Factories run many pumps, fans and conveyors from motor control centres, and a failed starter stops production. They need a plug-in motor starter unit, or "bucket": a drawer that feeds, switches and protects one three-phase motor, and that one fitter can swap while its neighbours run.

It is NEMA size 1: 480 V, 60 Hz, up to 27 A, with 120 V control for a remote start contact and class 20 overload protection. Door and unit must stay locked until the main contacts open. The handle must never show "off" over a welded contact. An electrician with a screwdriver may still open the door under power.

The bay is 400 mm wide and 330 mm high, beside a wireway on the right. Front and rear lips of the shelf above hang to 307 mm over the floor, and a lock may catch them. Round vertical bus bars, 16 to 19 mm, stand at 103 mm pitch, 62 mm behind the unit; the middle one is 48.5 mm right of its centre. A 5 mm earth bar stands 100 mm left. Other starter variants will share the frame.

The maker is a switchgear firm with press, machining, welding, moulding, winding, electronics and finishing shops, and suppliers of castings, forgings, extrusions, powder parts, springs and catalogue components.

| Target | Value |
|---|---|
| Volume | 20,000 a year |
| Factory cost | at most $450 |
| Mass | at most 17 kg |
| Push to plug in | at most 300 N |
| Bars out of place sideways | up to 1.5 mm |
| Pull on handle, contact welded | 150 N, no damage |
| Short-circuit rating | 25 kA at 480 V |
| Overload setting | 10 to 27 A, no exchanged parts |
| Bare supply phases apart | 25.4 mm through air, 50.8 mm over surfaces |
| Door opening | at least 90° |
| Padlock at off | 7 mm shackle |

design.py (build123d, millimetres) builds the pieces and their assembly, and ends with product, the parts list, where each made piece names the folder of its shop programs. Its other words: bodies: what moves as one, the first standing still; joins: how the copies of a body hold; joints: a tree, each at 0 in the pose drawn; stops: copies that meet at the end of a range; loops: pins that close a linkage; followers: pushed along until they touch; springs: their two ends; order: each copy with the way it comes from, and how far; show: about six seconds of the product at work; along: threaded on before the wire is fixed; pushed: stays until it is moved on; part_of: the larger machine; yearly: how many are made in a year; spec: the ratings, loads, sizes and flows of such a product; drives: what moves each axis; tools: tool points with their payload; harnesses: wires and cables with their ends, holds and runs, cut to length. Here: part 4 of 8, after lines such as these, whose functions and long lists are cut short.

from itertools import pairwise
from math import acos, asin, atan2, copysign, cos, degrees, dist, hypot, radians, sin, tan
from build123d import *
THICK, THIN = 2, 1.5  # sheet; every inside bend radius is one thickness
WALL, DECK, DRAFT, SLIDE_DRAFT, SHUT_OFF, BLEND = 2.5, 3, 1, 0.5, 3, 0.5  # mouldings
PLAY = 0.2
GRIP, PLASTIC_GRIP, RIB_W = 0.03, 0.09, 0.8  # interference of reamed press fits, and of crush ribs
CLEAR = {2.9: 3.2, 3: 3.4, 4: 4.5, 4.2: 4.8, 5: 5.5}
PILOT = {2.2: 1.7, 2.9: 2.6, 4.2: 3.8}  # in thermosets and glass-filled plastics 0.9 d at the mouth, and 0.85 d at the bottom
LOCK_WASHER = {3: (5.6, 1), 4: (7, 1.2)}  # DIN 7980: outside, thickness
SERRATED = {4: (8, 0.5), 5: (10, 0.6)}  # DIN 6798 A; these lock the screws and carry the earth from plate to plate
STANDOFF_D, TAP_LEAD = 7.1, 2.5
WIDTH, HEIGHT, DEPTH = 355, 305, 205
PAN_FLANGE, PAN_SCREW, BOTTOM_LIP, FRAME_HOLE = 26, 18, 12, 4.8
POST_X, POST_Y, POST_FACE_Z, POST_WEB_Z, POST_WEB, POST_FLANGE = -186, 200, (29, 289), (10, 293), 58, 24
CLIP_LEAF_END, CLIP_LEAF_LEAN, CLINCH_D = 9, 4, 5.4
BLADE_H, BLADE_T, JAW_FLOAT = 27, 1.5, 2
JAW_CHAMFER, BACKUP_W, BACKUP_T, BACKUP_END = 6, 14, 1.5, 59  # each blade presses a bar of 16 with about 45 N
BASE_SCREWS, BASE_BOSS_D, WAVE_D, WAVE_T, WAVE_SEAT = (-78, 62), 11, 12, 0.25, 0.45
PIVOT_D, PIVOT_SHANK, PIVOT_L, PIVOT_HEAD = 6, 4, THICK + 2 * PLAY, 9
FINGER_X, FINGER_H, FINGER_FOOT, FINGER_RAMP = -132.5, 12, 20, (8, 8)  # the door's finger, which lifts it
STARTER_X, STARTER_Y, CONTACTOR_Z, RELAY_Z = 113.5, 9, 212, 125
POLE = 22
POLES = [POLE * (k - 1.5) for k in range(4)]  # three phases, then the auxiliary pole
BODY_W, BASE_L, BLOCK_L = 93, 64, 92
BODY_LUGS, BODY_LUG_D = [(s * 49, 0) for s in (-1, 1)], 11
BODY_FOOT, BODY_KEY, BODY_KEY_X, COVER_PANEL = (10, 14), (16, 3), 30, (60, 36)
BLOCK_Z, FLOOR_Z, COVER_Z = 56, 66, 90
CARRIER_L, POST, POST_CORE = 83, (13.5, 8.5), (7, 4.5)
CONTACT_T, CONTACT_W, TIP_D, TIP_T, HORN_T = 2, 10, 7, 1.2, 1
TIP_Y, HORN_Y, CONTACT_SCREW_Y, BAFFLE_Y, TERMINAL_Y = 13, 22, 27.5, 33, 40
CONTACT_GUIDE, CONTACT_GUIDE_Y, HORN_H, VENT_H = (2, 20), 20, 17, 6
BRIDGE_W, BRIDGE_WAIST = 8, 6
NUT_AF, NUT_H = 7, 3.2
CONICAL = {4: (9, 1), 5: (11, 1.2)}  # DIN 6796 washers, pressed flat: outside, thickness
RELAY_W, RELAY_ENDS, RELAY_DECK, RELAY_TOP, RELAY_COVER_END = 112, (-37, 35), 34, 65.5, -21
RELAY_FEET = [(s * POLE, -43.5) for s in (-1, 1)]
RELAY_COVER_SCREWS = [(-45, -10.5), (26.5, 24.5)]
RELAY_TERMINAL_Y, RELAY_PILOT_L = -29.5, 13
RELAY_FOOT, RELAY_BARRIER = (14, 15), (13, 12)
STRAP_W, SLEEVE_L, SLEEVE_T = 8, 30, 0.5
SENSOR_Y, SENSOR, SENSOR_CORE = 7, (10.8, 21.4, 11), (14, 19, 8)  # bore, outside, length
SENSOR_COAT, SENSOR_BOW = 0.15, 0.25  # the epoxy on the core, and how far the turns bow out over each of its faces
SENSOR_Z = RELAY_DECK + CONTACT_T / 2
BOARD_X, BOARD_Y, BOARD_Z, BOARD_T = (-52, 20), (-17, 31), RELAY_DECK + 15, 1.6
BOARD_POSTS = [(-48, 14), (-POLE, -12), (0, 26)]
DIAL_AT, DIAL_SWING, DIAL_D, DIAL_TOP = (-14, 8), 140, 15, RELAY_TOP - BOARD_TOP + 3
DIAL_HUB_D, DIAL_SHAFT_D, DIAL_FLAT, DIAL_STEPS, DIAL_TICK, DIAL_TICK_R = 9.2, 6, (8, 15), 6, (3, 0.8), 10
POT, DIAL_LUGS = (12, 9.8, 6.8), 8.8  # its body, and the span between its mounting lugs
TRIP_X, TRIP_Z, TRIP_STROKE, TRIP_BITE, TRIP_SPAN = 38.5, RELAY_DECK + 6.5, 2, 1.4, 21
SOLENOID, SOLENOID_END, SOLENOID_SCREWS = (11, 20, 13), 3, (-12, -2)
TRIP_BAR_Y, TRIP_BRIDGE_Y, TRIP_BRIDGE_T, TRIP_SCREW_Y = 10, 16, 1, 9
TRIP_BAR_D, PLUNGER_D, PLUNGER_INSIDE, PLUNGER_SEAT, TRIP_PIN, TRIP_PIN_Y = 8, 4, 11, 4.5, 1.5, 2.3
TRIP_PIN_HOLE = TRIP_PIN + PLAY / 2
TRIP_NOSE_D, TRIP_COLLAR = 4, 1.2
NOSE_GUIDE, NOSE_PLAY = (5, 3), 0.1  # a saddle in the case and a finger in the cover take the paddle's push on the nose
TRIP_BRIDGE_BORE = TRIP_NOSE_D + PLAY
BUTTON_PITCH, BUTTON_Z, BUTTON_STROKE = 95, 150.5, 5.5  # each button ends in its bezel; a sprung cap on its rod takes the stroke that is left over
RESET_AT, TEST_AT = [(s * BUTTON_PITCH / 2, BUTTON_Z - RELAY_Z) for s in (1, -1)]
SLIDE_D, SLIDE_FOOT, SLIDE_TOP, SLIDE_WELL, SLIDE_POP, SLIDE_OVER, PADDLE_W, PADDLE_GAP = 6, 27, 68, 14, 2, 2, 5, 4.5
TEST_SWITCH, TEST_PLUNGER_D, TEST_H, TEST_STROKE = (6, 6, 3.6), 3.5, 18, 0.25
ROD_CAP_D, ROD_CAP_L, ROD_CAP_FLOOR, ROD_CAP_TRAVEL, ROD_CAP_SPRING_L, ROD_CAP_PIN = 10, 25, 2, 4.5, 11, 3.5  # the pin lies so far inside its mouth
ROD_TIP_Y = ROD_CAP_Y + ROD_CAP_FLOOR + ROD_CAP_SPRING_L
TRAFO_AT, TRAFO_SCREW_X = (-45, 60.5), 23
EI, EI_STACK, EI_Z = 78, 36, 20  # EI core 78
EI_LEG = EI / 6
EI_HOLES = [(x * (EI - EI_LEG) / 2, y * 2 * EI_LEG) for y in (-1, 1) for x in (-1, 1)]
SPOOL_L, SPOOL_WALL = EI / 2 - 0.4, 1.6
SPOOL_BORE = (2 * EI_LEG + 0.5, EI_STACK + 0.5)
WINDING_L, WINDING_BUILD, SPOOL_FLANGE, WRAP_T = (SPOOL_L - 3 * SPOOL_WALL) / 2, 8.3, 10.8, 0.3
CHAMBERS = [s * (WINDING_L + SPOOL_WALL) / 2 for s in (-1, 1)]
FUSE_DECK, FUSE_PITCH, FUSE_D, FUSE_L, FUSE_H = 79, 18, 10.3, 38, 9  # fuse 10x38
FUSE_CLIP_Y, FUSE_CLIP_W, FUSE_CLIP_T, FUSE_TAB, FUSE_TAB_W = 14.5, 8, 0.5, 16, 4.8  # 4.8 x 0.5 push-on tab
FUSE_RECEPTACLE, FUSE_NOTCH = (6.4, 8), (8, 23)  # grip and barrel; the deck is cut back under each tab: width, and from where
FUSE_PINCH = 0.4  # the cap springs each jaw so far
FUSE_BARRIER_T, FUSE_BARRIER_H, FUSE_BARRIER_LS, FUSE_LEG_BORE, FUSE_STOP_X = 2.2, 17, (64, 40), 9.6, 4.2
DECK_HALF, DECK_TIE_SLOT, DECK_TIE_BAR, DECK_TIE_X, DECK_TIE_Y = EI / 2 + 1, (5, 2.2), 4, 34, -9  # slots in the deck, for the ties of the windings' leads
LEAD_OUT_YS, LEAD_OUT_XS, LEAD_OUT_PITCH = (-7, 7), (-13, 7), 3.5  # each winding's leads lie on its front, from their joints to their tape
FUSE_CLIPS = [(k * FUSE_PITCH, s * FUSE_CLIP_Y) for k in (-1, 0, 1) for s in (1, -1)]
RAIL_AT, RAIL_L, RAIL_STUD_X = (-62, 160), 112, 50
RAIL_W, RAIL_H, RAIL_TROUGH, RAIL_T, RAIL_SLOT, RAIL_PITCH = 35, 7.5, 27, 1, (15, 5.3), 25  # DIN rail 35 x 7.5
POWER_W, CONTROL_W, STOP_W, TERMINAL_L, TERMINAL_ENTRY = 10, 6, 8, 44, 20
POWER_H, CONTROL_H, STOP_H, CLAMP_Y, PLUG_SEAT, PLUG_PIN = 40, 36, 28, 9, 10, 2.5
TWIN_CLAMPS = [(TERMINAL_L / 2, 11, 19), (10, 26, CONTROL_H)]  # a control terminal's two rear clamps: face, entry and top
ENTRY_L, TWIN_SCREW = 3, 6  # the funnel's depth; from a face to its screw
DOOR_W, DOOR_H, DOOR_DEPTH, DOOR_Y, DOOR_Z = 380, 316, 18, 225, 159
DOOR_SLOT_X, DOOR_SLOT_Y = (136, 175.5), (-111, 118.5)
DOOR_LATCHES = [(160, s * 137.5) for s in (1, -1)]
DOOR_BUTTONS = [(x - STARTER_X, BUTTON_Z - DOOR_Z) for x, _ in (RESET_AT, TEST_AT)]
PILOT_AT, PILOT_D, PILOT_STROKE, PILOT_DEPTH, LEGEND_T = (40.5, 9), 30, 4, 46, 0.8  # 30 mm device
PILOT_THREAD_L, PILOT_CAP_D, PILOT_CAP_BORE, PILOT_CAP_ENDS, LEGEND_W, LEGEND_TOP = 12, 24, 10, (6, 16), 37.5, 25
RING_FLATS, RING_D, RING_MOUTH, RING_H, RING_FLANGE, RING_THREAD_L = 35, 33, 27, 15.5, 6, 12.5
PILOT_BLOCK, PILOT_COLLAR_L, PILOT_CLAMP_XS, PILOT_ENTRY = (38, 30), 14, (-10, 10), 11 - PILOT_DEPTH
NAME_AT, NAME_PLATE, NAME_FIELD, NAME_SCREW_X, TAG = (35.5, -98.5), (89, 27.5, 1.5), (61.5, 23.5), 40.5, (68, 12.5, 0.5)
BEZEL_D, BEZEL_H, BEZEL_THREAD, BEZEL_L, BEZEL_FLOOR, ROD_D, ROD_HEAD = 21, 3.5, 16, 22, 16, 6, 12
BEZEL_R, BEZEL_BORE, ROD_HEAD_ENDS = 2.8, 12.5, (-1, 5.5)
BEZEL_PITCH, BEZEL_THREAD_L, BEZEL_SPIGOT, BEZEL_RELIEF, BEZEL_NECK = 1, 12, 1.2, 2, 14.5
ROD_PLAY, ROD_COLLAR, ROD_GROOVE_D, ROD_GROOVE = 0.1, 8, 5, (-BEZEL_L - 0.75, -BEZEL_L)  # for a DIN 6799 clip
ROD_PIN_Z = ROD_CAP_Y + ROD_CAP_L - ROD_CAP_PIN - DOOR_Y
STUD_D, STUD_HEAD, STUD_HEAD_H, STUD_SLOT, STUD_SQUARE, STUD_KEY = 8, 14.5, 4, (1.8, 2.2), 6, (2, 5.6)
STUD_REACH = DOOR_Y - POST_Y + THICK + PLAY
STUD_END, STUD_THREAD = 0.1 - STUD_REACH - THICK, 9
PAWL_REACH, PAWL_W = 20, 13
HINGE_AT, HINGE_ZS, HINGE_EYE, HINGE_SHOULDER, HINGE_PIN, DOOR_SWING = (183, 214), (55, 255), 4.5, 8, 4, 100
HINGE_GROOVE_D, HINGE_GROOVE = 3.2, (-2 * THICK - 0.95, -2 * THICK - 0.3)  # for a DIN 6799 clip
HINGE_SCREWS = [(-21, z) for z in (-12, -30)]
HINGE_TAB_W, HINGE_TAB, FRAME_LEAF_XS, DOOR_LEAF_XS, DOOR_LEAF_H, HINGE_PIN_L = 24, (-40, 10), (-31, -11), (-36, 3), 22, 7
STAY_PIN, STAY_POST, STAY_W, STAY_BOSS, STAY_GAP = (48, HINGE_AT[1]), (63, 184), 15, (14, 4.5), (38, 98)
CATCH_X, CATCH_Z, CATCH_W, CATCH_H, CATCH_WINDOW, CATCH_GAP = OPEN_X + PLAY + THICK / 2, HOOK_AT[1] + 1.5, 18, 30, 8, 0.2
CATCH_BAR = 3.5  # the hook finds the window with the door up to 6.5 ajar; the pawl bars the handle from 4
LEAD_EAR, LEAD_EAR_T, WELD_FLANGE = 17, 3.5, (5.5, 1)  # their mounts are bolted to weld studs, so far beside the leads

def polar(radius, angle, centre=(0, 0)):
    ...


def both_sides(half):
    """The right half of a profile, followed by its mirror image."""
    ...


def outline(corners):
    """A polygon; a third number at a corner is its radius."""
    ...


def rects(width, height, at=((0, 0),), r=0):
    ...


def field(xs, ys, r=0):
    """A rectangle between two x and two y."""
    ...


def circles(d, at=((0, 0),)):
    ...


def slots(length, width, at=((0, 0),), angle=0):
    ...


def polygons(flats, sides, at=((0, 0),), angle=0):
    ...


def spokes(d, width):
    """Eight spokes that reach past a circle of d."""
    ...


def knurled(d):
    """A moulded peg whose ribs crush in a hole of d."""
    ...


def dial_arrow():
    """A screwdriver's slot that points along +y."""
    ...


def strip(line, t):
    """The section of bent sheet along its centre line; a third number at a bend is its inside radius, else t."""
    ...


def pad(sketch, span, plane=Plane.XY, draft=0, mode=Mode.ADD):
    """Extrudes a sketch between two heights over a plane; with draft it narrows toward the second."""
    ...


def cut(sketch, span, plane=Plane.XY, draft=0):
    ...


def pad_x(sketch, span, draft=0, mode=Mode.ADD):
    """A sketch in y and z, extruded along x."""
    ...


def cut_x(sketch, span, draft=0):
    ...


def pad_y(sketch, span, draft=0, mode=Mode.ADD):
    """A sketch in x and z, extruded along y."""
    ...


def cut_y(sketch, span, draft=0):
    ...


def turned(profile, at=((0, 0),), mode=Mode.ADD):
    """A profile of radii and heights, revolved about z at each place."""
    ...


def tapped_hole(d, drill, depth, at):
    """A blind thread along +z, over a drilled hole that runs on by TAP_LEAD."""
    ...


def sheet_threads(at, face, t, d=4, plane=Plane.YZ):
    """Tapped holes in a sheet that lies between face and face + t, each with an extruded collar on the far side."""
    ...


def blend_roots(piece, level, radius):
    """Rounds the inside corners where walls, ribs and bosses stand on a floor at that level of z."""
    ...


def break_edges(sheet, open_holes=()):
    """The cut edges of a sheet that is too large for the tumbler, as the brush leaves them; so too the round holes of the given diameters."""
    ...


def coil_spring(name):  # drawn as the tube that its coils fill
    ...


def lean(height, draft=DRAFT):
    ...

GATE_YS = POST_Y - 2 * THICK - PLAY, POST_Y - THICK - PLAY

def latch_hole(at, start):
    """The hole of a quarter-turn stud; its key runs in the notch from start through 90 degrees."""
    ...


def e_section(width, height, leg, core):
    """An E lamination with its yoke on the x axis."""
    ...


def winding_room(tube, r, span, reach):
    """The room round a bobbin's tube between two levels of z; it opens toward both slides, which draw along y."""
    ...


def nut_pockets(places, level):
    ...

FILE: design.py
def make_contact_block():
    ends = [(x, s) for x in POLES for s in (1, -1)]
    keys = [(side * BODY_KEY_X, s * ((BASE_L - BODY_KEY[1]) / 2 - DECK - PLAY)) for side in (-1, 1) for s in (1, -1)]  # set it in the base
    guides = [(x + side * (CONTACT_W + CONTACT_GUIDE[0] + 0.3) / 2, s * CONTACT_GUIDE_Y) for x, s in ends for side in (-1, 1)]
    with BuildPart() as block:
        pad(rects(BODY_W, BLOCK_L, r=2), (BLOCK_Z, COVER_Z), draft=DRAFT)
        pad(rects(BODY_LUG_D, BODY_LUG_D, BODY_LUGS, 3), (BLOCK_Z, COVER_Z), draft=DRAFT)
        cut(rects(POLE - 2.4, BLOCK_L + 10, [(x, 0) for x in POLES]), (COVER_Z, FLOOR_Z), draft=DRAFT)
        pad(rects(*BODY_KEY, keys), (BLOCK_Z, BLOCK_Z - WALL), draft=5)
        cut(rects(POST[0] + 0.4, POST[1] + 0.4, [(x, 0) for x in POLES], 1), (BLOCK_Z, FLOOR_Z), draft=0.5)
        chamfer(block.edges(Select.LAST).group_by(Axis.Z)[0], BLEND)  # leads the carrier's posts in
        pad(rects(*CONTACT_GUIDE, guides), (FLOOR_Z, FLOOR_Z + CONTACT_T + HORN_T), draft=DRAFT)
        cut(circles(PILOT[2.9], [(x, s * CONTACT_SCREW_Y) for x, s in ends]), (FLOOR_Z, FLOOR_Z - 7.5), draft=0.5)
        nut_pockets([(x, s * TERMINAL_Y) for x, s in ends], FLOOR_Z)
        cut(circles(CLEAR[4.2] + 0.4, BODY_LUGS), (BLOCK_Z, COVER_Z), draft=0.5)
    return block.part


def make_arc_cover():
    """Its baffles shut each chamber but for a vent over the fixed contact."""
    shrink = 2 * lean(COVER_Z - BLOCK_Z)
    with BuildPart() as cover:
        pad(rects(BODY_W - shrink, 2 * BAFFLE_Y + 3, r=2), (COVER_Z, COVER_Z + DECK), draft=DRAFT)
        pad(rects(BODY_LUG_D - shrink, BODY_LUG_D - shrink, BODY_LUGS, 2.4), (COVER_Z, COVER_Z + DECK), draft=DRAFT)
        pad(rects(POLE - 3.2, 2.4, [(x, s * BAFFLE_Y) for x in POLES for s in (1, -1)]), (COVER_Z, FLOOR_Z + VENT_H), draft=DRAFT)
        cut(rects(*COVER_PANEL, r=3), (COVER_Z + DECK, COVER_Z + DECK - 0.5))
        cut(circles(CLEAR[4.2], BODY_LUGS), (COVER_Z, COVER_Z + DECK))
    return cover.part


def make_fixed_contact():
    with BuildPart() as contact:
        pad(field((-CONTACT_W / 2, CONTACT_W / 2), (TIP_Y - 4.5, TERMINAL_Y + 5), 1.5), (0, CONTACT_T))
        cut(circles(CLEAR[2.9], [(0, CONTACT_SCREW_Y)]) + circles(CLEAR[4], [(0, TERMINAL_Y)]), (0, CONTACT_T))
    return contact.part


def make_contact_bridge():
    with BuildPart() as bridge:
        pad(rects(BRIDGE_W, 2 * TIP_Y + 9, r=2), (0, CONTACT_T))
        cut(rects(4, POST[1] + 0.1, [(s * (BRIDGE_WAIST / 2 + 2), 0) for s in (-1, 1)]), (0, CONTACT_T))
    return bridge.part


def make_contact_tip():
    with BuildPart() as tip:
        turned([(0, 0), (TIP_D / 2, 0), (TIP_D / 2, TIP_T - 0.3), (TIP_D / 2 - 0.5, TIP_T), (0, TIP_T)])
    return tip.part


def make_arc_horn():
    mid = HORN_T / 2
    wall = HORN_Y - CONTACT_SCREW_Y + mid
    with BuildPart() as horn:
        pad_x(strip([(3.8, mid), (wall, mid), (wall, HORN_H)], HORN_T), (-CONTACT_W / 2, CONTACT_W / 2))
        cut(circles(CLEAR[2.9]), (0, HORN_T))
    return horn.part


def make_contact_spring():
    return coil_spring("Contact spring")


def make_return_spring():
    return coil_spring("Return spring")


# ================================================================ Overload relay
TRIP_XS = [TRIP_X + s * TRIP_SPAN / 2 for s in (-1, 1)]  # terminals 95 and 96
NOSE_GUIDE_AT = TRIP_X, RESET_AT[1] - PADDLE_W / 2 - PLAY - NOSE_GUIDE[1] / 2


def slide_well(wall=0):
    """A pocket in the case's corner; the reset slide runs between two of its sides and two ribs."""
    near = [v - SLIDE_D / 2 - PLAY - 0.1 - wall for v in RESET_AT]
    far = [v - lean(RELAY_DECK) - WALL + wall for v in (RELAY_W / 2, RELAY_ENDS[1])]
    return field(*zip(near, far), r=BLEND + wall)


def make_relay_case():
    half, under = RELAY_W / 2, RELAY_DECK - DECK
    terminals = [(x, RELAY_TERMINAL_Y) for x in POLES[:3]]
    barriers = [(x, RELAY_TERMINAL_Y + 0.5) for x in (-2 * POLE, -POLE, 0, POLE - 1, TRIP_X)]
    pilots = [(x, TRIP_SCREW_Y) for x in TRIP_XS]
    cradle = SENSOR_Z - SENSOR[1] / 2
    rib_reach, cheek = SLIDE_D + PLAY + 0.1, PADDLE_W / 2 + PLAY + 1
    guide_ribs = rects(SLIDE_D, THIN, [polar(rib_reach, 0, RESET_AT)]) + rects(THIN, SLIDE_D, [polar(rib_reach, 90, RESET_AT)])
    with BuildPart() as case:
        pad(field((-half, half), RELAY_ENDS, 4), (0, RELAY_DECK), draft=DRAFT)
        pad(rects(*RELAY_FOOT, [(x, y + 1) for x, y in RELAY_FEET], 2), (0, DECK), draft=DRAFT)
        cut(field((WALL - half, half - WALL), (RELAY_ENDS[0] + WALL, RELAY_ENDS[1] - WALL), 2), (0, under), draft=DRAFT)
        # Under the deck: the sensors' trough, the slide's well and the screw bosses
        pad(rects(3 * POLE + 4, SENSOR[2] + 5.6, [(POLES[1], SENSOR_Y)], 2), (under, cradle - WALL), draft=DRAFT)
        cut(rects(3 * POLE + 0.2, SENSOR[2] + 0.8, [(POLES[1], SENSOR_Y)], 1), (RELAY_DECK, cradle), draft=DRAFT)
        blend_roots(case, cradle, BLEND)
        pad(circles(5.8, pilots), (under, RELAY_DECK - 8), draft=DRAFT)
        cut(circles(PILOT[2.9], pilots), (RELAY_DECK, RELAY_DECK - 8))
        blend_roots(case, under, BLEND)
        pad(slide_well(THIN), (under, SLIDE_WELL - 2), draft=0.5)
        cut(slide_well() - guide_ribs, (RELAY_DECK, SLIDE_WELL), draft=0.5)
        pad(rects(11.5, 11, [(x, y - 0.5) for x, y in terminals], 2), (under, RELAY_DECK - NUT_H - 1.5), draft=DRAFT)
        pad(slots(9.5, 8, [(x, y - 0.75) for x, y in terminals], 90), (under, RELAY_DECK - 8.5), draft=DRAFT)
        nut_pockets(terminals, RELAY_DECK)
        cut(circles(CLEAR[3] + THIN, [(x, RELAY_TERMINAL_Y) for x in TRIP_XS]) + circles(CLEAR[3], [(TRIP_X, y) for y in SOLENOID_SCREWS]), (under, RELAY_DECK))
        cut(circles(CLEAR[2.9], RELAY_COVER_SCREWS), (under, RELAY_DECK))
        cut(circles(CLEAR[4], RELAY_FEET), (0, DECK))
        # On the deck: terminal barriers, the board's posts and the guides of the slide's paddle, which back it right behind the trip bar's nose
        pad(rects(WALL, RELAY_BARRIER[0], barriers), (RELAY_DECK, RELAY_DECK + RELAY_BARRIER[1]), draft=DRAFT)
        pad(circles(6.6, BOARD_POSTS), (RELAY_DECK, BOARD_Z), draft=DRAFT)
        cut(circles(PILOT[2.9], BOARD_POSTS), (BOARD_Z, BOARD_Z - RELAY_PILOT_L), draft=0.5)
        blend_roots(case, RELAY_DECK, BLEND)
        cut(rects(STRAP_W + 2, SLEEVE_L + 2, [(x, SENSOR_Y) for x in POLES[:3]], BLEND), (RELAY_DECK, RELAY_DECK - SLEEVE_T - PLAY / 2), draft=DRAFT)
        pad(rects(2, 2, [(TRIP_X + 4.5, RESET_AT[1] - cheek)]) + rects(8, 2, [(TRIP_X + 1, RESET_AT[1] + cheek)]), (RELAY_DECK, RELAY_DECK + 10), draft=0.5)
        pad(rects(*NOSE_GUIDE, [NOSE_GUIDE_AT]), (RELAY_DECK, TRIP_Z - TRIP_NOSE_D / 2 - NOSE_PLAY), draft=0.5)
    return case.part


def make_relay_cover():
    half, end, inner = RELAY_W / 2 - lean(RELAY_DECK), RELAY_ENDS[1] - lean(RELAY_DECK), RELAY_TOP - WALL
    with BuildPart() as cover:
        pad(field((-half, half), (RELAY_COVER_END, end), 3.3), (RELAY_DECK, RELAY_TOP), draft=DRAFT)
        fillet(cover.edges().group_by(Axis.Z)[-1], 1.5)
        cut(field((WALL - half, half - WALL), (RELAY_COVER_END + WALL, end - WALL), 1.5), (RELAY_DECK, inner), draft=DRAFT)
        pad(circles(7, RELAY_COVER_SCREWS), (inner, RELAY_DECK), draft=0.5)
        pad(rects(*NOSE_GUIDE, [NOSE_GUIDE_AT], BLEND), (inner, TRIP_Z + TRIP_NOSE_D / 2 + NOSE_PLAY), draft=0.5)
        blend_roots(cover, inner, BLEND)
        cut(circles(PILOT[2.9], RELAY_COVER_SCREWS), (RELAY_DECK, RELAY_DECK + RELAY_PILOT_L), draft=0.5)
        cut(circles(4, RELAY_COVER_SCREWS), (RELAY_TOP, RELAY_DECK + RELAY_PILOT_L + WALL), draft=0.5)
        cut(rects(STRAP_W + 0.4, 80, [(x, 0) for x in POLES[:3]]), (RELAY_DECK, RELAY_DECK + CONTACT_T))
        cut(rects(6.4, 8, [(x, RELAY_COVER_END) for x in TRIP_XS]), (RELAY_DECK, RELAY_DECK + THIN + PLAY))
        cut(circles(4.9, [RESET_AT]) + circles(TEST_PLUNGER_D + 1, [TEST_AT]) + circles(DIAL_HUB_D + 2 * PLAY, [DIAL_AT]), (inner, RELAY_TOP))
        for k in range(DIAL_STEPS + 1):  # the dial's ticks, 9 to 27 A
            angle = 90 - DIAL_SWING + 2 * k * DIAL_SWING / DIAL_STEPS
            cut(slots(*DIAL_TICK, [polar(DIAL_TICK_R, angle, DIAL_AT)], angle), (RELAY_TOP, RELAY_TOP - 0.3))
    return cover.part


def make_relay_strap():
    """From the contactor's load screw, through a sensor, to the motor terminal."""
    hole, top, drop = CONTACTOR_Z - TERMINAL_Y - RELAY_Z, FLOOR_Z + 1.5 * CONTACT_T, RELAY_ENDS[1] + 3
    with BuildPart() as strap:
        pad_x(strip([(hole + 5, top), (drop, top), (drop, SENSOR_Z), (RELAY_TERMINAL_Y - 5.5, SENSOR_Z)], CONTACT_T), (-STRAP_W / 2, STRAP_W / 2))
        cut(circles(CLEAR[4], [(0, hole), (0, RELAY_TERMINAL_Y)]), (0, COVER_Z))
    return strap.part


def make_strap_sleeve():
    """It insulates the strap from its sensor, and stands 9.5 out at each end."""
    with BuildPart() as sleeve:
        pad(rects(STRAP_W + 2 * SLEEVE_T, CONTACT_T + 2 * SLEEVE_T, r=SLEEVE_T) - rects(STRAP_W - GRIP, CONTACT_T - GRIP), (-SLEEVE_L / 2, SLEEVE_L / 2))
    return sleeve.part


def ring(bore, outside, length, r=0, mode=Mode.ADD):
    turned([(bore / 2, -length / 2, r), (outside / 2, -length / 2, r), (outside / 2, length / 2, r), (bore / 2, length / 2, r)], mode=mode)


def make_sensor_core():
    with BuildPart() as core:
        ring(*SENSOR_CORE)
    return core.part


def make_sensor_winding():
    """A current transformer, 2,000 turns of 0.12 over the core's coat; the three also power the board."""
    bore, outside, length = SENSOR_CORE
    with BuildPart() as winding:
        ring(*SENSOR, r=1.5)
        cut_y(circles(0.8), (-SENSOR[1], 1 - SENSOR_CORE[1] / 2))  # the first turn comes out here
        ring(bore - 2 * SENSOR_COAT, outside + 2 * SENSOR_COAT, length + 2 * (SENSOR_COAT + SENSOR_BOW), mode=Mode.SUBTRACT)
    return winding.part


def board_outline():
    (x0, x1), (y0, y1) = BOARD_X, BOARD_Y
    notch = [v + 5.5 for v in RELAY_COVER_SCREWS[0]]
    return outline([(notch[0], y0, 1), (x1, y0, 1), (x1, y1, 1), (x0, y1, 1), (x0, notch[1], 1), (*notch, 2)])


def make_relay_board():
    with BuildPart() as board:
        pad(board_outline(), (0, BOARD_T))
        cut(circles(CLEAR[2.9], BOARD_POSTS), (0, BOARD_T))
        cut(slots(2.1, 1.8, [polar(DIAL_LUGS / 2, angle, DIAL_AT) for angle in (-90, 90)]), (0, BOARD_T))
    return board.part


def make_test_switch():
    with BuildPart() as switch:
        pad(rects(*TEST_SWITCH[:2], r=0.3), (0, TEST_SWITCH[2]))
        cut(circles(TEST_PLUNGER_D + 0.1), (TEST_SWITCH[2], 1 - TEST_STROKE))
    return switch.part


def make_test_plunger():
    with BuildPart() as plunger:
        pad(circles(TEST_PLUNGER_D), (1, TEST_H))
    return plunger.part


def make_potentiometer():
    with BuildPart() as pot:
        pad(rects(*POT[:2], r=1), (0, POT[2]))
        cut(circles(DIAL_SHAFT_D + 0.1), (POT[2], 1))
    return pot.part


def flatted(d):
    return circles(d) - field((-d, d), (d / 4, d))


def make_potentiometer_shaft():
    with BuildPart() as shaft:
        pad(circles(DIAL_SHAFT_D), (1, DIAL_FLAT[0]))
        pad(flatted(DIAL_SHAFT_D), DIAL_FLAT)
    return shaft.part


def make_current_dial():
    with BuildPart() as dial:
        pad(circles(DIAL_D), (DIAL_TOP - WALL, DIAL_TOP), draft=2)
        pad(circles(DIAL_HUB_D), (DIAL_TOP - WALL, DIAL_FLAT[0]), draft=DRAFT)
        blend_roots(dial, DIAL_TOP - WALL, BLEND)
        cut(flatted(DIAL_SHAFT_D + PLAY) - (spokes(DIAL_SHAFT_D, RIB_W) - flatted(DIAL_SHAFT_D - PLASTIC_GRIP)), (DIAL_FLAT[0], DIAL_TOP - WALL))
        cut(dial_arrow(), (DIAL_TOP, DIAL_TOP - 1))
    return dial.part


def make_trip_solenoid():
    """The origin lies on its axis, at the face that the plunger leaves."""
    w, length, h = SOLENOID
    with BuildPart() as solenoid:
        pad_y(rects(w, h, r=0.8), (-length, 0))
        for s in (-1, 1):
            cut_x(rects(length - 3, h - 3, [(-length / 2, 0)]), (s * w / 2, s * (w / 2 - 0.6)))
        cut_y(circles(PLUNGER_D + 0.1), (-PLUNGER_INSIDE - TRIP_STROKE, 0))
        cut(circles(3, [(0, y - SOLENOID_END) for y in SOLENOID_SCREWS]), (-h / 2, 3.8 - h / 2))
    return solenoid.part


def make_trip_plunger():
    bar = TRIP_BAR_Y - SOLENOID_END
    with BuildPart() as plunger:
        pad(circles(PLUNGER_D), (-PLUNGER_INSIDE, bar + PLUNGER_SEAT))
        cut_x(circles(TRIP_PIN, [(0, bar + TRIP_PIN_Y)]), (-PLUNGER_D, PLUNGER_D))
    return plunger.part


def make_trip_bar():
    """It rocks 3 degrees each way on its pin, which stands square to the bridge, so both contacts get the same force."""
    shoulder, nose = TRIP_BRIDGE_Y - TRIP_BAR_Y, RESET_AT[1] - PADDLE_W / 2 + TRIP_BITE - TRIP_BAR_Y
    seat_end = shoulder + TRIP_BRIDGE_T + TRIP_COLLAR
    with BuildPart() as bar:
        pad(circles(TRIP_BAR_D), (0, shoulder), draft=DRAFT)
        pad(knurled(TRIP_BRIDGE_BORE), (shoulder, seat_end))
        pad(circles(TRIP_NOSE_D), (seat_end, nose), draft=0.5)
        cut(circles(PLUNGER_D + 1.5 * PLAY), (0, PLUNGER_SEAT), draft=0.5)
        cut_x(circles(TRIP_PIN_HOLE, [(0, TRIP_PIN_Y)]), (-TRIP_BAR_D, TRIP_BAR_D))
    return bar.part


def make_trip_bridge():
    with BuildPart() as bridge:
        pad(rects(TRIP_SPAN + 5, 7, r=1) + circles(9), (0, TRIP_BRIDGE_T))
        pad(circles(TRIP_BRIDGE_BORE + TRIP_BRIDGE_T), (0, TRIP_BRIDGE_T + TRIP_COLLAR))
        cut(circles(TRIP_BRIDGE_BORE), (0, TRIP_BRIDGE_T + TRIP_COLLAR))
    return bridge.part


def make_trip_contact():
    leg = TRIP_BRIDGE_Y + TRIP_BRIDGE_T + THIN / 2
    with BuildPart() as contact:
        pad_x(strip([(RELAY_TERMINAL_Y, THIN / 2), (leg, THIN / 2), (leg, 10.5)], THIN), (-3, 3))
        pad(rects(9.5, 9.5, [(0, RELAY_TERMINAL_Y)], 1.5), (0, THIN))
        sheet_threads([(0, RELAY_TERMINAL_Y)], THIN, -THIN, 3, Plane.XY)
        cut(circles(CLEAR[2.9], [(0, TRIP_SCREW_Y)]), (0, THIN))
    return contact.part


def make_trip_spring():
    return coil_spring("Trip spring")


def paddle_gap():
    """The section of the gap in the reset slide's paddle."""
    low = TRIP_Z - TRIP_NOSE_D / 2
    return field((-SLIDE_D, SLIDE_D), (low, low + PADDLE_GAP))


def make_reset_slide():
    """The trip bar's nose lies in the gap of its paddle. On a trip it pops up or, if the button is held, sinks: either way it bars the nose's way back."""
    shoulder, nose = RELAY_TOP - WALL - SLIDE_POP, TRIP_X - RESET_AT[0]
    paddle = RELAY_DECK + SLIDE_OVER, TRIP_Z - TRIP_NOSE_D / 2 + PADDLE_GAP + SLIDE_OVER
    with BuildPart() as slide:
        pad(circles(SLIDE_D), (paddle[0], SLIDE_FOOT), draft=0.5)
        pad(circles(SLIDE_D) + field((nose - 3, 0), (-PADDLE_W / 2, PADDLE_W / 2)), paddle, draft=0.5)
        cut_x(paddle_gap(), (nose + TRIP_NOSE_D, nose - TRIP_NOSE_D), draft=-SLIDE_DRAFT)
        pad(circles(SLIDE_D - 1), (paddle[1], SLIDE_TOP), draft=0.7)
        pad(slots(SLIDE_D + 1, 2, angle=90), (paddle[0], shoulder), draft=0.5)  # ribs that stop it under the cover
        cut(circles(3), (SLIDE_FOOT, paddle[0]), draft=DRAFT)
    return slide.part


def make_reset_spring():
    return coil_spring("Reset spring")


# ================================================================ Control transformer, fuses and terminals
def make_transformer_plate():
    with BuildPart() as plate:
        pad(rects(EI + 4, 5 * EI_LEG + 4, r=4), (0, THICK))
        cut(circles(STANDOFF_D, EI_HOLES) + circles(CLEAR[5], [(s * TRAFO_SCREW_X, 0) for s in (-1, 1)]), (0, THICK))
    return plate.part


def make_e_core():
    with BuildPart() as core:
        pad(Pos(0, -2.5 * EI_LEG) * e_section(EI, 4 * EI_LEG, EI_LEG, 2 * EI_LEG), (0, EI_STACK))
        cut(circles(CLEAR[4], EI_HOLES[:2]), (0, EI_STACK))
    return core.part


def make_i_core():
    with BuildPart() as core:
        pad(rects(EI, EI_LEG, [(0, 2 * EI_LEG)]), (0, EI_STACK))
        cut(circles(CLEAR[4], EI_HOLES[2:]), (0, EI_STACK))
    return core.part


def round_tongue(build, r):
    return rects(*[v + 2 * build for v in SPOOL_BORE], r=r)


def chamber(middle):
    tube = [v + 2 * SPOOL_WALL for v in SPOOL_BORE]
    return winding_room(tube, SPOOL_WALL, (middle - WINDING_L / 2, middle + WINDING_L / 2), EI / 2)


def make_transformer_bobbin():
    """EI bobbin 78, with a chamber for each winding."""
    with BuildPart() as bobbin:
        pad(round_tongue(SPOOL_WALL + SPOOL_FLANGE, 5), (-SPOOL_L / 2, SPOOL_L / 2))
        for middle in CHAMBERS:
            add(chamber(middle), mode=Mode.SUBTRACT)
        for s in (-1, 1):
            cut(rects(*SPOOL_BORE, r=BLEND), (0, s * SPOOL_L / 2), draft=-0.5)
    return bobbin.part


def transformer_winding():
    with BuildPart() as winding:
        outer = SPOOL_WALL + WINDING_BUILD
        pad(round_tongue(outer, outer), (-WINDING_L / 2, WINDING_L / 2))
        add(chamber(0), mode=Mode.INTERSECT)
    return winding.part


def make_primary_winding():
    """1,560 turns of 0.25 for 480 V."""
    return transformer_winding()


def make_secondary_winding():
    """410 turns of 0.5 for 120 V, 75 VA."""
    return transformer_winding()


def make_winding_wrap():
    """Five layers of tape from flange to flange, sealed by the varnish: solid insulation toward the core and the other winding."""
    inner, outer = SPOOL_WALL + WINDING_BUILD, SPOOL_WALL + WINDING_BUILD + WRAP_T
    with BuildPart() as wrap:
        pad(round_tongue(outer, outer) - round_tongue(inner, inner), (-WINDING_L / 2, WINDING_L / 2))
    return wrap.part


def make_fuse_block():
    """Holder 10x38, three poles; its deck is z = 0, and four hollow legs stand on the core."""
    foot = EI_Z + EI_STACK - FUSE_DECK
    stops = [(x + side * FUSE_STOP_X, y / FUSE_CLIP_Y * (FUSE_L / 2 + 2)) for x, y in FUSE_CLIPS for side in (-1, 1)]
    notches = rects(FUSE_NOTCH[0], FUSE_TAB, [(x, copysign(FUSE_NOTCH[1] + FUSE_TAB / 2, y)) for x, y in FUSE_CLIPS], 1)
    (length, width), bar = DECK_TIE_SLOT, DECK_TIE_BAR
    tie_slots = rects(length, width, [(DECK_TIE_X, LEAD_OUT_YS[0] + s * (bar + width) / 2) for s in (-1, 1)], BLEND)
    tie_slots += rects(width, length, [(bar + width / 2 - DECK_HALF, DECK_TIE_Y)], BLEND)
    with BuildPart() as block:
        pad(rects(2 * DECK_HALF, 5 * EI_LEG + 2, r=7.5) - notches - tie_slots, (0, -WALL), draft=DRAFT)
        pad(circles(FUSE_LEG_BORE + 4, EI_HOLES), (-WALL, foot), draft=DRAFT)
        cut(circles(FUSE_LEG_BORE, EI_HOLES), (0, foot + WALL), draft=DRAFT)
        cut(circles(CLEAR[4], EI_HOLES), (foot + WALL, foot))
        pad(circles(6.4, FUSE_CLIPS), (-WALL, -8.5), draft=DRAFT)
        cut(circles(PILOT[2.9], FUSE_CLIPS), (0, -7))
        for k, length in enumerate(FUSE_BARRIER_LS):
            pad(rects(FUSE_BARRIER_T, length, [(s * (k + 0.5) * FUSE_PITCH, 0) for s in (-1, 1)]), (0, FUSE_BARRIER_H), draft=DRAFT)
        for level in (0, -WALL):
            blend_roots(block, level, BLEND)
        pad(rects(3, 2, stops), (0, FUSE_H + 2), draft=0.5)
    return block.part


def make_fuse_clip():
    t, below, above = FUSE_CLIP_T, -5, 22  # the jaws wrap the cap between these angles, and open by 1 each to let it in
    r, centre = (FUSE_D + t) / 2, (-FUSE_PINCH, FUSE_H)
    low = polar(r, below, centre)
    belly = polar(r / cos(radians((above - below) / 2)), (above + below) / 2, centre)
    neck = polar(1.4, above + 90, polar(r, above, centre))
    root = (low[0] + lean(low[1] - t / 2, below), t / 2)
    with BuildPart() as clip:
        pad_y(strip(both_sides([polar(3, 60, neck), (*neck, 2 * t), (*belly, FUSE_D / 2), (*root, 2 * t)]), t), (-FUSE_CLIP_W / 2, FUSE_CLIP_W / 2))
        pad(field((-FUSE_TAB_W / 2, FUSE_TAB_W / 2), (0, FUSE_TAB), 1), (0, t))
        cut(circles(CLEAR[2.9]) + circles(1.5, [(0, FUSE_TAB - 3)]), (0, t))
    return clip.part


def make_fuse():
    end, r = FUSE_L / 2, FUSE_D / 2
    with BuildPart() as fuse:
        turned([(0, -end), (r, -end, 0.5), (r, 9.5 - end), (r - 0.3, 9.5 - end), (r - 0.3, end - 9.5), (r, end - 9.5), (r, end, 0.5), (0, end)])
    return fuse.part


def make_din_rail():
    mid, wall = RAIL_T / 2, (RAIL_TROUGH - RAIL_T) / 2
    with BuildPart() as rail:
        pad_x(strip(both_sides([(RAIL_W / 2, -mid), (wall, -mid, 0.8), (wall, mid - RAIL_H, 0.8)]), RAIL_T), (-RAIL_L / 2, RAIL_L / 2))
        cut(slots(*RAIL_SLOT, [(k * RAIL_PITCH, 0) for k in (-1, 0, 1)]) + circles(CLEAR[4], [(s * RAIL_STUD_X, 0) for s in (-1, 1)]), (-RAIL_H, 0))
    return rail.part


def rail_block(width, height):
    """A body on a DIN foot; z = 0 is the face of the rail's lips."""
    half, recess = TERMINAL_L / 2, RAIL_W / 2 + 0.15
    pad_x(outline(both_sides([
        (recess, 0), (recess, -1.2), (recess - 1.8, -1.2), (recess - 0.4, -4), (half, -4, 1), (half, height - 9, 1), (half - 7, height, 1),
    ])), (-width / 2, width / 2))


def screw_clamp(side, d, top, face=TERMINAL_L / 2, entry=TERMINAL_ENTRY, screw=CLAMP_Y, x=0):
    """The funnel for one wire in a face toward +y or -y, and the well of its screw."""
    cut_y(circles(d, [(x, entry)]), (side * face, side * (face - ENTRY_L)))
    well = top + copysign(6, entry - top)
    cut(circles(d, [(x, side * screw)]), (top, well))
    cut(rects(0.8, d - 0.6, [(x, side * screw)]), (well, well + copysign(1, entry - top)))


def make_power_terminal():
    with BuildPart() as terminal:
        rail_block(POWER_W, POWER_H)
        for side in (-1, 1):
            screw_clamp(side, 6.5, POWER_H)
    return terminal.part


def plug_seat():
    return field((2, TERMINAL_L), (PLUG_SEAT, 2 * CONTROL_H))


def make_control_terminal():
    """Toward the unit it has two clamps, a step apart, each for one wire."""
    (_, _, step), (riser, _, _) = TWIN_CLAMPS
    with BuildPart() as terminal:
        rail_block(CONTROL_W, CONTROL_H)
        cut_x(plug_seat(), (-CONTROL_W, CONTROL_W))
        cut(circles(PLUG_PIN, [(0, CLAMP_Y)]), (PLUG_SEAT, 3))
        cut_x(field((-TERMINAL_L, -riser), (step, CONTROL_H)), (-CONTROL_W, CONTROL_W))
        for face, entry, top in TWIN_CLAMPS:
            screw_clamp(-1, 5, top, face, entry, face - TWIN_SCREW)
    return terminal.part


def make_control_plug():
    with BuildPart() as plug:
        rail_block(CONTROL_W, CONTROL_H)
        pad_x(plug_seat(), (-CONTROL_W, CONTROL_W), mode=Mode.INTERSECT)
        pad(circles(PLUG_PIN, [(0, CLAMP_Y)]), (PLUG_SEAT, 4))
        screw_clamp(1, 5, CONTROL_H)
    return plug.part


def make_end_stop():
    with BuildPart() as stop:
        rail_block(STOP_W, STOP_H)
        cut(circles(5), (STOP_H, STOP_H - 6))
    return stop.part

# ================================================================ Door
def make_door(brushed=True):
    w, h, mid, bend = DOOR_W / 2, DOOR_H / 2, THIN / 2, 2 * THIN
    with BuildPart() as door:
        pad_y(strip(both_sides([(w - mid, -DOOR_DEPTH), (w - mid, -mid)]), THIN), (bend - h, h - bend))
        pad_x(strip(both_sides([(h - mid, -DOOR_DEPTH), (h - mid, -mid)]), THIN), (bend - w, w - bend))
        for s in (-1, 1):  # the flanges run on past their bends, and close the corners
            pad(field((-w, w), (s * h, s * (h - THIN))), (-DOOR_DEPTH, -bend))
            pad(field((s * w, s * (w - THIN)), (THIN + 0.3 - h, h - THIN - 0.3)), (-DOOR_DEPTH, -bend))
        cut(field(DOOR_SLOT_X, DOOR_SLOT_Y, 1), (-THIN, 0))
        cut(latch_hole(DOOR_LATCHES[0], 180) + latch_hole(DOOR_LATCHES[1], 90), (-THIN, 0))
        cut(circles(BEZEL_THREAD + 0.3, DOOR_BUTTONS) + circles(PILOT_D + 0.5, [PILOT_AT]), (-THIN, 0))
        cut(circles(PILOT[2.2], [(NAME_AT[0] + s * NAME_SCREW_X, NAME_AT[1]) for s in (-1, 1)]), (-THIN, 0))
        if brushed:
            break_edges(door)
    return door.part


def make_frame_leaf():
    """The origin lies on the hinge's axis, on the face that carries the door."""
    back, mid, (left, right) = DEPTH - HINGE_AT[1], THICK / 2, FRAME_LEAF_XS
    root, neck = back + 2 * THICK, 1 - HINGE_EYE  # the open door's flange lies behind the neck
    with BuildPart() as leaf:
        pad_x(strip([(root + 0.5, -mid), (back + mid, -mid), (back + mid, -10)], THICK), (left, right))
        pad_y(field((left, right), (HINGE_SCREWS[1][1] - 8, -6), 2), (back, back + THICK))
        web = outline([
            (left, root), (right, root), (right, neck, 1), (0, neck), polar(HINGE_EYE, 72), (right, HINGE_SHOULDER, 5), (left + 6, HINGE_SHOULDER, 5), (left, -1, 3),
        ])
        pad(web + circles(2 * HINGE_EYE), (-THICK, 0))
        cut(circles(HINGE_PIN), (-THICK, 0))
        cut_y(circles(FRAME_HOLE, HINGE_SCREWS), (back, back + THICK))
    return leaf.part


def make_door_leaf():
    """Two hang the door, and a third takes its stay."""
    face, mid, (left, right) = DOOR_Y - THIN - HINGE_AT[1], THICK / 2, DOOR_LEAF_XS
    root = face - 2 * THICK
    with BuildPart() as leaf:
        pad_x(strip([(root - 0.5, mid), (face - mid, mid), (face - mid, 10)], THICK), (left, right))
        pad_y(field((left, right), (6, DOOR_LEAF_H), 2), (face - THICK, face))
        web = outline([(left, root), (left, 2.5, 2), polar(HINGE_EYE, -101), (right, 0), (right, root)])
        pad(web + circles(2 * HINGE_EYE), (0, THICK))
        cut(circles(HINGE_PIN), (0, THICK))
    return leaf.part


def make_door_stay(brushed=True):
    """It slides on a shoulder screw in the bottom plate, and its slot's end stops the open door."""
    swung_out = polar(HINGE_AT[0] - STAY_PIN[0], 180 - DOOR_SWING, HINGE_AT)
    shut, reach = dist(STAY_PIN, STAY_POST) - 2, dist(swung_out, STAY_POST) - PLAY / 4
    with BuildPart() as stay:
        pad(slots(reach + STAY_W, STAY_W, [(reach / 2, 0)]), (0, THICK))
        cut(circles(HINGE_PIN) + slots(reach - shut + PIVOT_D, PIVOT_D, [((shut + reach) / 2, 0)]), (0, THICK))
        if brushed:
            break_edges(stay)
    return stay.part


def hinge_pin_profile():
    r = (HINGE_PIN - 0.1) / 2
    return [(0, -HINGE_PIN_L), (r - 0.5, -HINGE_PIN_L), (r, 0.5 - HINGE_PIN_L), (r, 0), (3.5, 0), (3.5, 1.5, 1), (0, 1.5)]


def make_hinge_pin():
    with BuildPart() as pin:
        turned(hinge_pin_profile())
        cut(circles(HINGE_PIN) - circles(HINGE_GROOVE_D), HINGE_GROOVE)
    return pin.part


def make_door_catch():
    """The origin lies on the door's inner face, level with the shelf; its tip stops the shut door on the post."""
    mid, tip = THIN / 2, POST_Y + CATCH_GAP - DOOR_Y + THIN
    with BuildPart() as catch:
        pad_x(strip([(tip, -mid), (-mid, -mid), (-mid, -CATCH_H)], THIN), (-CATCH_W / 2, CATCH_W / 2))
        cut(field((-CATCH_WINDOW / 2, CATCH_WINDOW / 2), (tip + CATCH_BAR, -3.5 * THIN), 1), (-THIN, 0))
    return catch.part


def make_door_finger():
    """The origin lies on the door's inner face, at the blade's lower edge. Its ramp presses the handle pawl's tail down."""
    mid, (run, rise), crest = THIN / 2, FINGER_RAMP, sum(GATE_YS) / 2 - DOOR_Y + THIN
    with BuildPart() as finger:
        pad(strip([(FINGER_FOOT, -mid), (0, -mid), (0, -8)], THIN), (0, FINGER_H))
        pad_x(outline([(-6, 0), (-6, FINGER_H), (crest - run, FINGER_H, 1.5), (crest - run, rise, 1.5), (crest, 0, 1.5)]), (-mid, mid))
    return finger.part


def stud_end(play=0):
    return rects(STUD_SQUARE + play, STUD_SQUARE + play, r=1.4)


def latch_stud_casting():
    r, top = STUD_D / 2, STUD_HEAD_H
    with BuildPart() as stud:
        turned([(0, top), (3.5, top, 8), (STUD_HEAD / 2, 2.2, 1), (STUD_HEAD / 2, 0), (r, 0), (r - lean(STUD_REACH, 0.6), -STUD_REACH), (0, -STUD_REACH)])
        cut(rects(STUD_SLOT[0], STUD_HEAD + 2), (top, top - STUD_SLOT[1]), draft=4)
        pad(field((0, STUD_KEY[1]), (-STUD_KEY[0] / 2, STUD_KEY[0] / 2)), (0, PLAY - THIN))
        pad(stud_end(), (-STUD_REACH, STUD_END))
        cut(circles(3.2), (STUD_END, STUD_END + STUD_THREAD + 1), draft=1.5)
    return stud.part


def make_latch_stud():
    with BuildPart() as stud:
        add(latch_stud_casting())
        tapped_hole(4, 3.3, STUD_THREAD, [(0, 0, STUD_END)])
    return stud.part


def make_latch_pawl():
    half = PAWL_W / 2
    with BuildPart() as pawl:
        pad(outline([(-half, -half, 6), (half, -half, 6), (PAWL_REACH, -4, 3), (PAWL_REACH, 4, 3), (half, half, 6), (-half, half, 6)]), (-THICK, 0))
        cut(stud_end(0.1), (-THICK, 0))
    return pawl.part


def make_latch_spring():
    return coil_spring("Latch spring")


def make_unit_latch_spring():
    return coil_spring("Unit latch spring")


def make_button_bezel():
    bore, guide, thread, neck = BEZEL_BORE / 2, ROD_D / 2, BEZEL_THREAD / 2, BEZEL_NECK / 2
    with BuildPart() as bezel:
        turned([
            (bore, BEZEL_H), (BEZEL_D / 2, BEZEL_H, BEZEL_R), (BEZEL_D / 2, 0), (thread, 0), (thread, -BEZEL_SPIGOT), (neck, -BEZEL_SPIGOT),
            (neck, -BEZEL_SPIGOT - BEZEL_RELIEF), (thread, -BEZEL_SPIGOT - BEZEL_RELIEF), (thread, -BEZEL_THREAD_L), (neck, neck - thread - BEZEL_THREAD_L),
            (neck, -BEZEL_L), (guide, -BEZEL_L), (guide, -BEZEL_FLOOR), (bore, -BEZEL_FLOOR),
        ])
    return bezel.part


def button_rod_profile():
    r, tip, collar, (under, face) = (ROD_D - ROD_PLAY) / 2, ROD_TIP_Y - DOOR_Y, BUTTON_STROKE - BEZEL_FLOOR, ROD_HEAD_ENDS
    return [
        (0, tip), (r - 0.5, tip), (r, tip + 0.5), (r, collar), (ROD_COLLAR / 2, collar), (ROD_COLLAR / 2, under),
        (ROD_HEAD / 2, under, 0.3), (ROD_HEAD / 2, face, 1), (0, face),
    ]


def make_button_rod():
    with BuildPart() as rod:
        turned(button_rod_profile())
        cut(circles(ROD_D) - circles(ROD_GROOVE_D), ROD_GROOVE)
        cut_x(circles(TRIP_PIN, [(0, ROD_PIN_Z)]), (-ROD_D, ROD_D))
    return rod.part


def rod_cap_slot(more=0):
    width = TRIP_PIN + PLAY + more
    return slots(ROD_CAP_TRAVEL + width - 0.1, width, [(0, ROD_CAP_PIN + ROD_CAP_TRAVEL / 2)], 90)


def make_rod_cap():
    """The origin lies in its mouth; the rod's cross pin runs in its slots."""
    with BuildPart() as cap:
        pad(circles(ROD_CAP_D), (0, ROD_CAP_L), draft=0.5)
        fillet(cap.edges().group_by(Axis.Z)[-1], BLEND)
        cut(circles(ROD_D + 2 * PLAY), (0, ROD_CAP_L - ROD_CAP_FLOOR), draft=0.5)
        cut_x(rod_cap_slot(), (-ROD_CAP_D, ROD_CAP_D))
    return cap.part


def make_reset_cap_spring():
    return coil_spring("Reset cap spring")


def make_test_cap_spring():
    return coil_spring("Test cap spring")


def make_button_spring():
    return coil_spring("Button spring")


def make_stop_button_body():
    with BuildPart() as body:
        pad(circles(PILOT_D), (-THIN, PILOT_THREAD_L))
        pad(circles(PILOT_BLOCK[0]), (-THIN, -PILOT_COLLAR_L))
        pad(rects(*PILOT_BLOCK, r=2), (-PILOT_COLLAR_L, -PILOT_DEPTH))  # contact block, with two screw clamps
        for x in PILOT_CLAMP_XS:
            screw_clamp(-1, 5, -PILOT_DEPTH, PILOT_BLOCK[1] / 2, PILOT_ENTRY, x=x)
        cut(circles(PILOT_CAP_D + PLAY) - circles(PILOT_CAP_BORE - PLAY), (PILOT_THREAD_L, PILOT_CAP_ENDS[0] - PILOT_STROKE))
    return body.part


def make_stop_button_cap():
    with BuildPart() as cap:
        pad(circles(PILOT_CAP_D), PILOT_CAP_ENDS)
        fillet(cap.edges().group_by(Axis.Z)[-1], 1)
        cut(circles(PILOT_CAP_BORE), PILOT_CAP_ENDS)
    return cap.part


def make_stop_button_ring():
    bore, flats, guard, mouth = PILOT_D / 2, RING_FLATS / 2, RING_D / 2, RING_MOUTH / 2
    with BuildPart() as nut:
        turned([
            (bore, 0), (flats, 0), (flats, RING_FLANGE), (guard, RING_FLANGE + 1.5), (guard, RING_H, 1.5), (mouth, RING_H), (mouth, RING_THREAD_L), (bore, RING_THREAD_L),
        ])
        pad((polygons(RING_FLATS, 8, angle=22.5) & circles(RING_FLATS + 2)) - circles(RING_D), (0, RING_FLANGE - 1))
    return nut.part


def make_legend_plate():
    with BuildPart() as plate:
        pad(outline(both_sides([(LEGEND_W / 2, -LEGEND_W / 2, 18), (LEGEND_W / 2, LEGEND_TOP, 2)])), (0, LEGEND_T))
        cut(circles(PILOT_D + 0.5), (0, LEGEND_T))
    return plate.part


def make_name_plate():
    w, h, t = NAME_PLATE
    with BuildPart() as plate:
        pad(rects(w, h, r=1), (0, t))
        cut(rects(NAME_FIELD[0] + 0.6, NAME_FIELD[1] + 0.6), (0, t))
        cut(circles(2.4, [(s * NAME_SCREW_X, 0) for s in (-1, 1)]), (0, t))
    return plate.part


def make_name_card():
    with BuildPart() as card:
        pad(rects(*NAME_FIELD, r=0.5), (0, NAME_PLATE[2]))
    return card.part


def make_unit_tag():
    with BuildPart() as tag:
        pad(rects(*TAG[:2], r=0.5), (0, TAG[2]))
    return tag.part


# ================================================================ Standard parts
PAN_HEADS = {2.2: (4.2, 1.8), 2.9: (5.5, 2.4), 3: (5.6, 2.4), 4: (8, 3.1), 4.2: (8, 3.5), 5: (9.5, 3.7)}


def make_pan_screw(d, length):
    """ISO 7045 in the metric sizes; the others are pointed tapping screws."""
    (head, high), r = PAN_HEADS[d], d / 2
    tip, point = (0.1 * d, 0.8 * d) if d in PILOT else (0.38 * d, 0.12 * d)
    with BuildPart() as screw:
        turned([(0, -length), (tip, -length), (r, point - length), (r, 0), (head / 2, 0), (head / 2, high, 0.55 * high), (0, high)])
        cut(rects(0.5 * head, 0.12 * head) + rects(0.12 * head, 0.5 * head), (high, 0.45 * high))
    return screw.part


def make_socket_screw(d, length):
    head, key = {4: (7, 3), 5: (8.5, 4)}[d]
    with BuildPart() as screw:  # ISO 4762
        turned([(0, -length), (d / 2 - 0.45, -length), (d / 2, 0.5 - length), (d / 2, 0), (head / 2, 0), (head / 2, d, 0.4), (0, d)])
        cut(polygons(key, 6), (d, 0.45 * d))
    return screw.part


def make_set_screw(d, length):
    with BuildPart() as screw:  # ISO 4026
        turned([(0, -length), (0.4 * d, -length), (d / 2, 0.1 * d - length), (d / 2, 0), (0, 0)])
        cut(polygons(d / 2, 6), (0, -d / 2))
    return screw.part


def make_nut(d, flats, high):
    with BuildPart() as nut:
        pad(polygons(flats, 6), (0, high))
        edge, corner = flats / 2 - 0.05, 0.6 * flats
        turned([(d / 2, 0), (edge, 0), (corner, 0.08 * flats), (corner, high - 0.08 * flats), (edge, high), (d / 2, high)], mode=Mode.INTERSECT)
    return nut.part


def make_clinch_nut():
    with BuildPart() as nut:
        turned([(2, -0.9), (CLINCH_D / 2, -0.9), (CLINCH_D / 2, 0), (3.95, 0), (3.95, 2), (2, 2)])
    return nut.part


def make_standoff(length):
    with BuildPart() as standoff:
        pad(circles(STANDOFF_D) - circles(4), (0, length))
    return standoff.part


def make_rail_stud():
    with BuildPart() as stud:
        turned([(0, 0), (2, 0), (2, 7.5), (1.55, 8), (0, 8)])
    return stud.part


def make_weld_stud():
    flange, high = WELD_FLANGE[0] / 2, WELD_FLANGE[1]
    with BuildPart() as stud:
        turned([(0, 0), (flange, 0), (flange, high), (2, high), (2, 9.5), (1.55, 10), (0, 10)])
    return stud.part


def make_dowel(d, length):
    with BuildPart() as pin:
        pad(circles(d), (0, length))
        chamfer(pin.edges().filter_by(GeomType.CIRCLE), d / 10)
    return pin.part


def make_coiled_pin(d, length, grip=PLASTIC_GRIP):  # free, it is 8% over its size and springs against its hole; drawn as one tube, nearly as fitted
    with BuildPart() as pin:
        add(make_dowel(d + grip, length))
        cut(circles(0.7 * d), (0, length))
    return pin.part


def make_jaw_rivet():
    grip = BLADE_T + BACKUP_T
    with BuildPart() as rivet:
        turned([(0, 2.4), (2.3, 2.4, 2.6), (3.5, 0), (2, 0), (2, -grip), (3.5, -grip), (2.3, -grip - 2.4, 2.6), (0, -grip - 2.4)])
    return rivet.part


def make_wave_washer():
    """Free, it is 1.2 high; it is drawn as the fork squeezes it. The two drag with about 20 N mm, so a trip can move the handle."""
    bow = WAVE_SEAT + GRIP - WAVE_T
    r = WAVE_D**2 / (8 * bow)
    with BuildPart() as washer:
        pad(circles(WAVE_D) - circles(6.4), (0, 2 * WAVE_SEAT))
        pad_x(Pos(0, bow - r) * (circles(2 * (r + WAVE_T)) - circles(2 * r)), (-WAVE_D, WAVE_D), mode=Mode.INTERSECT)
    return washer.part


def make_conical_washer(d):
    outside, t = CONICAL[d]
    with BuildPart() as washer:
        pad(circles(outside) - circles(d + 0.3), (0, t))
    return washer.part


def make_lock_washer(d):
    outside, t = LOCK_WASHER[d]
    with BuildPart() as washer:
        pad(circles(outside) - circles(d + 0.1) - field((0, outside), (-0.2, 0.2)), (0, t))
    return washer.part


def make_serrated_washer(d):
    outside, t = SERRATED[d]
    with BuildPart() as washer:
        pad(circles(outside) - (spokes(outside, 0.4) - circles(outside - 2)) - circles(d + 0.3), (0, t))
    return washer.part
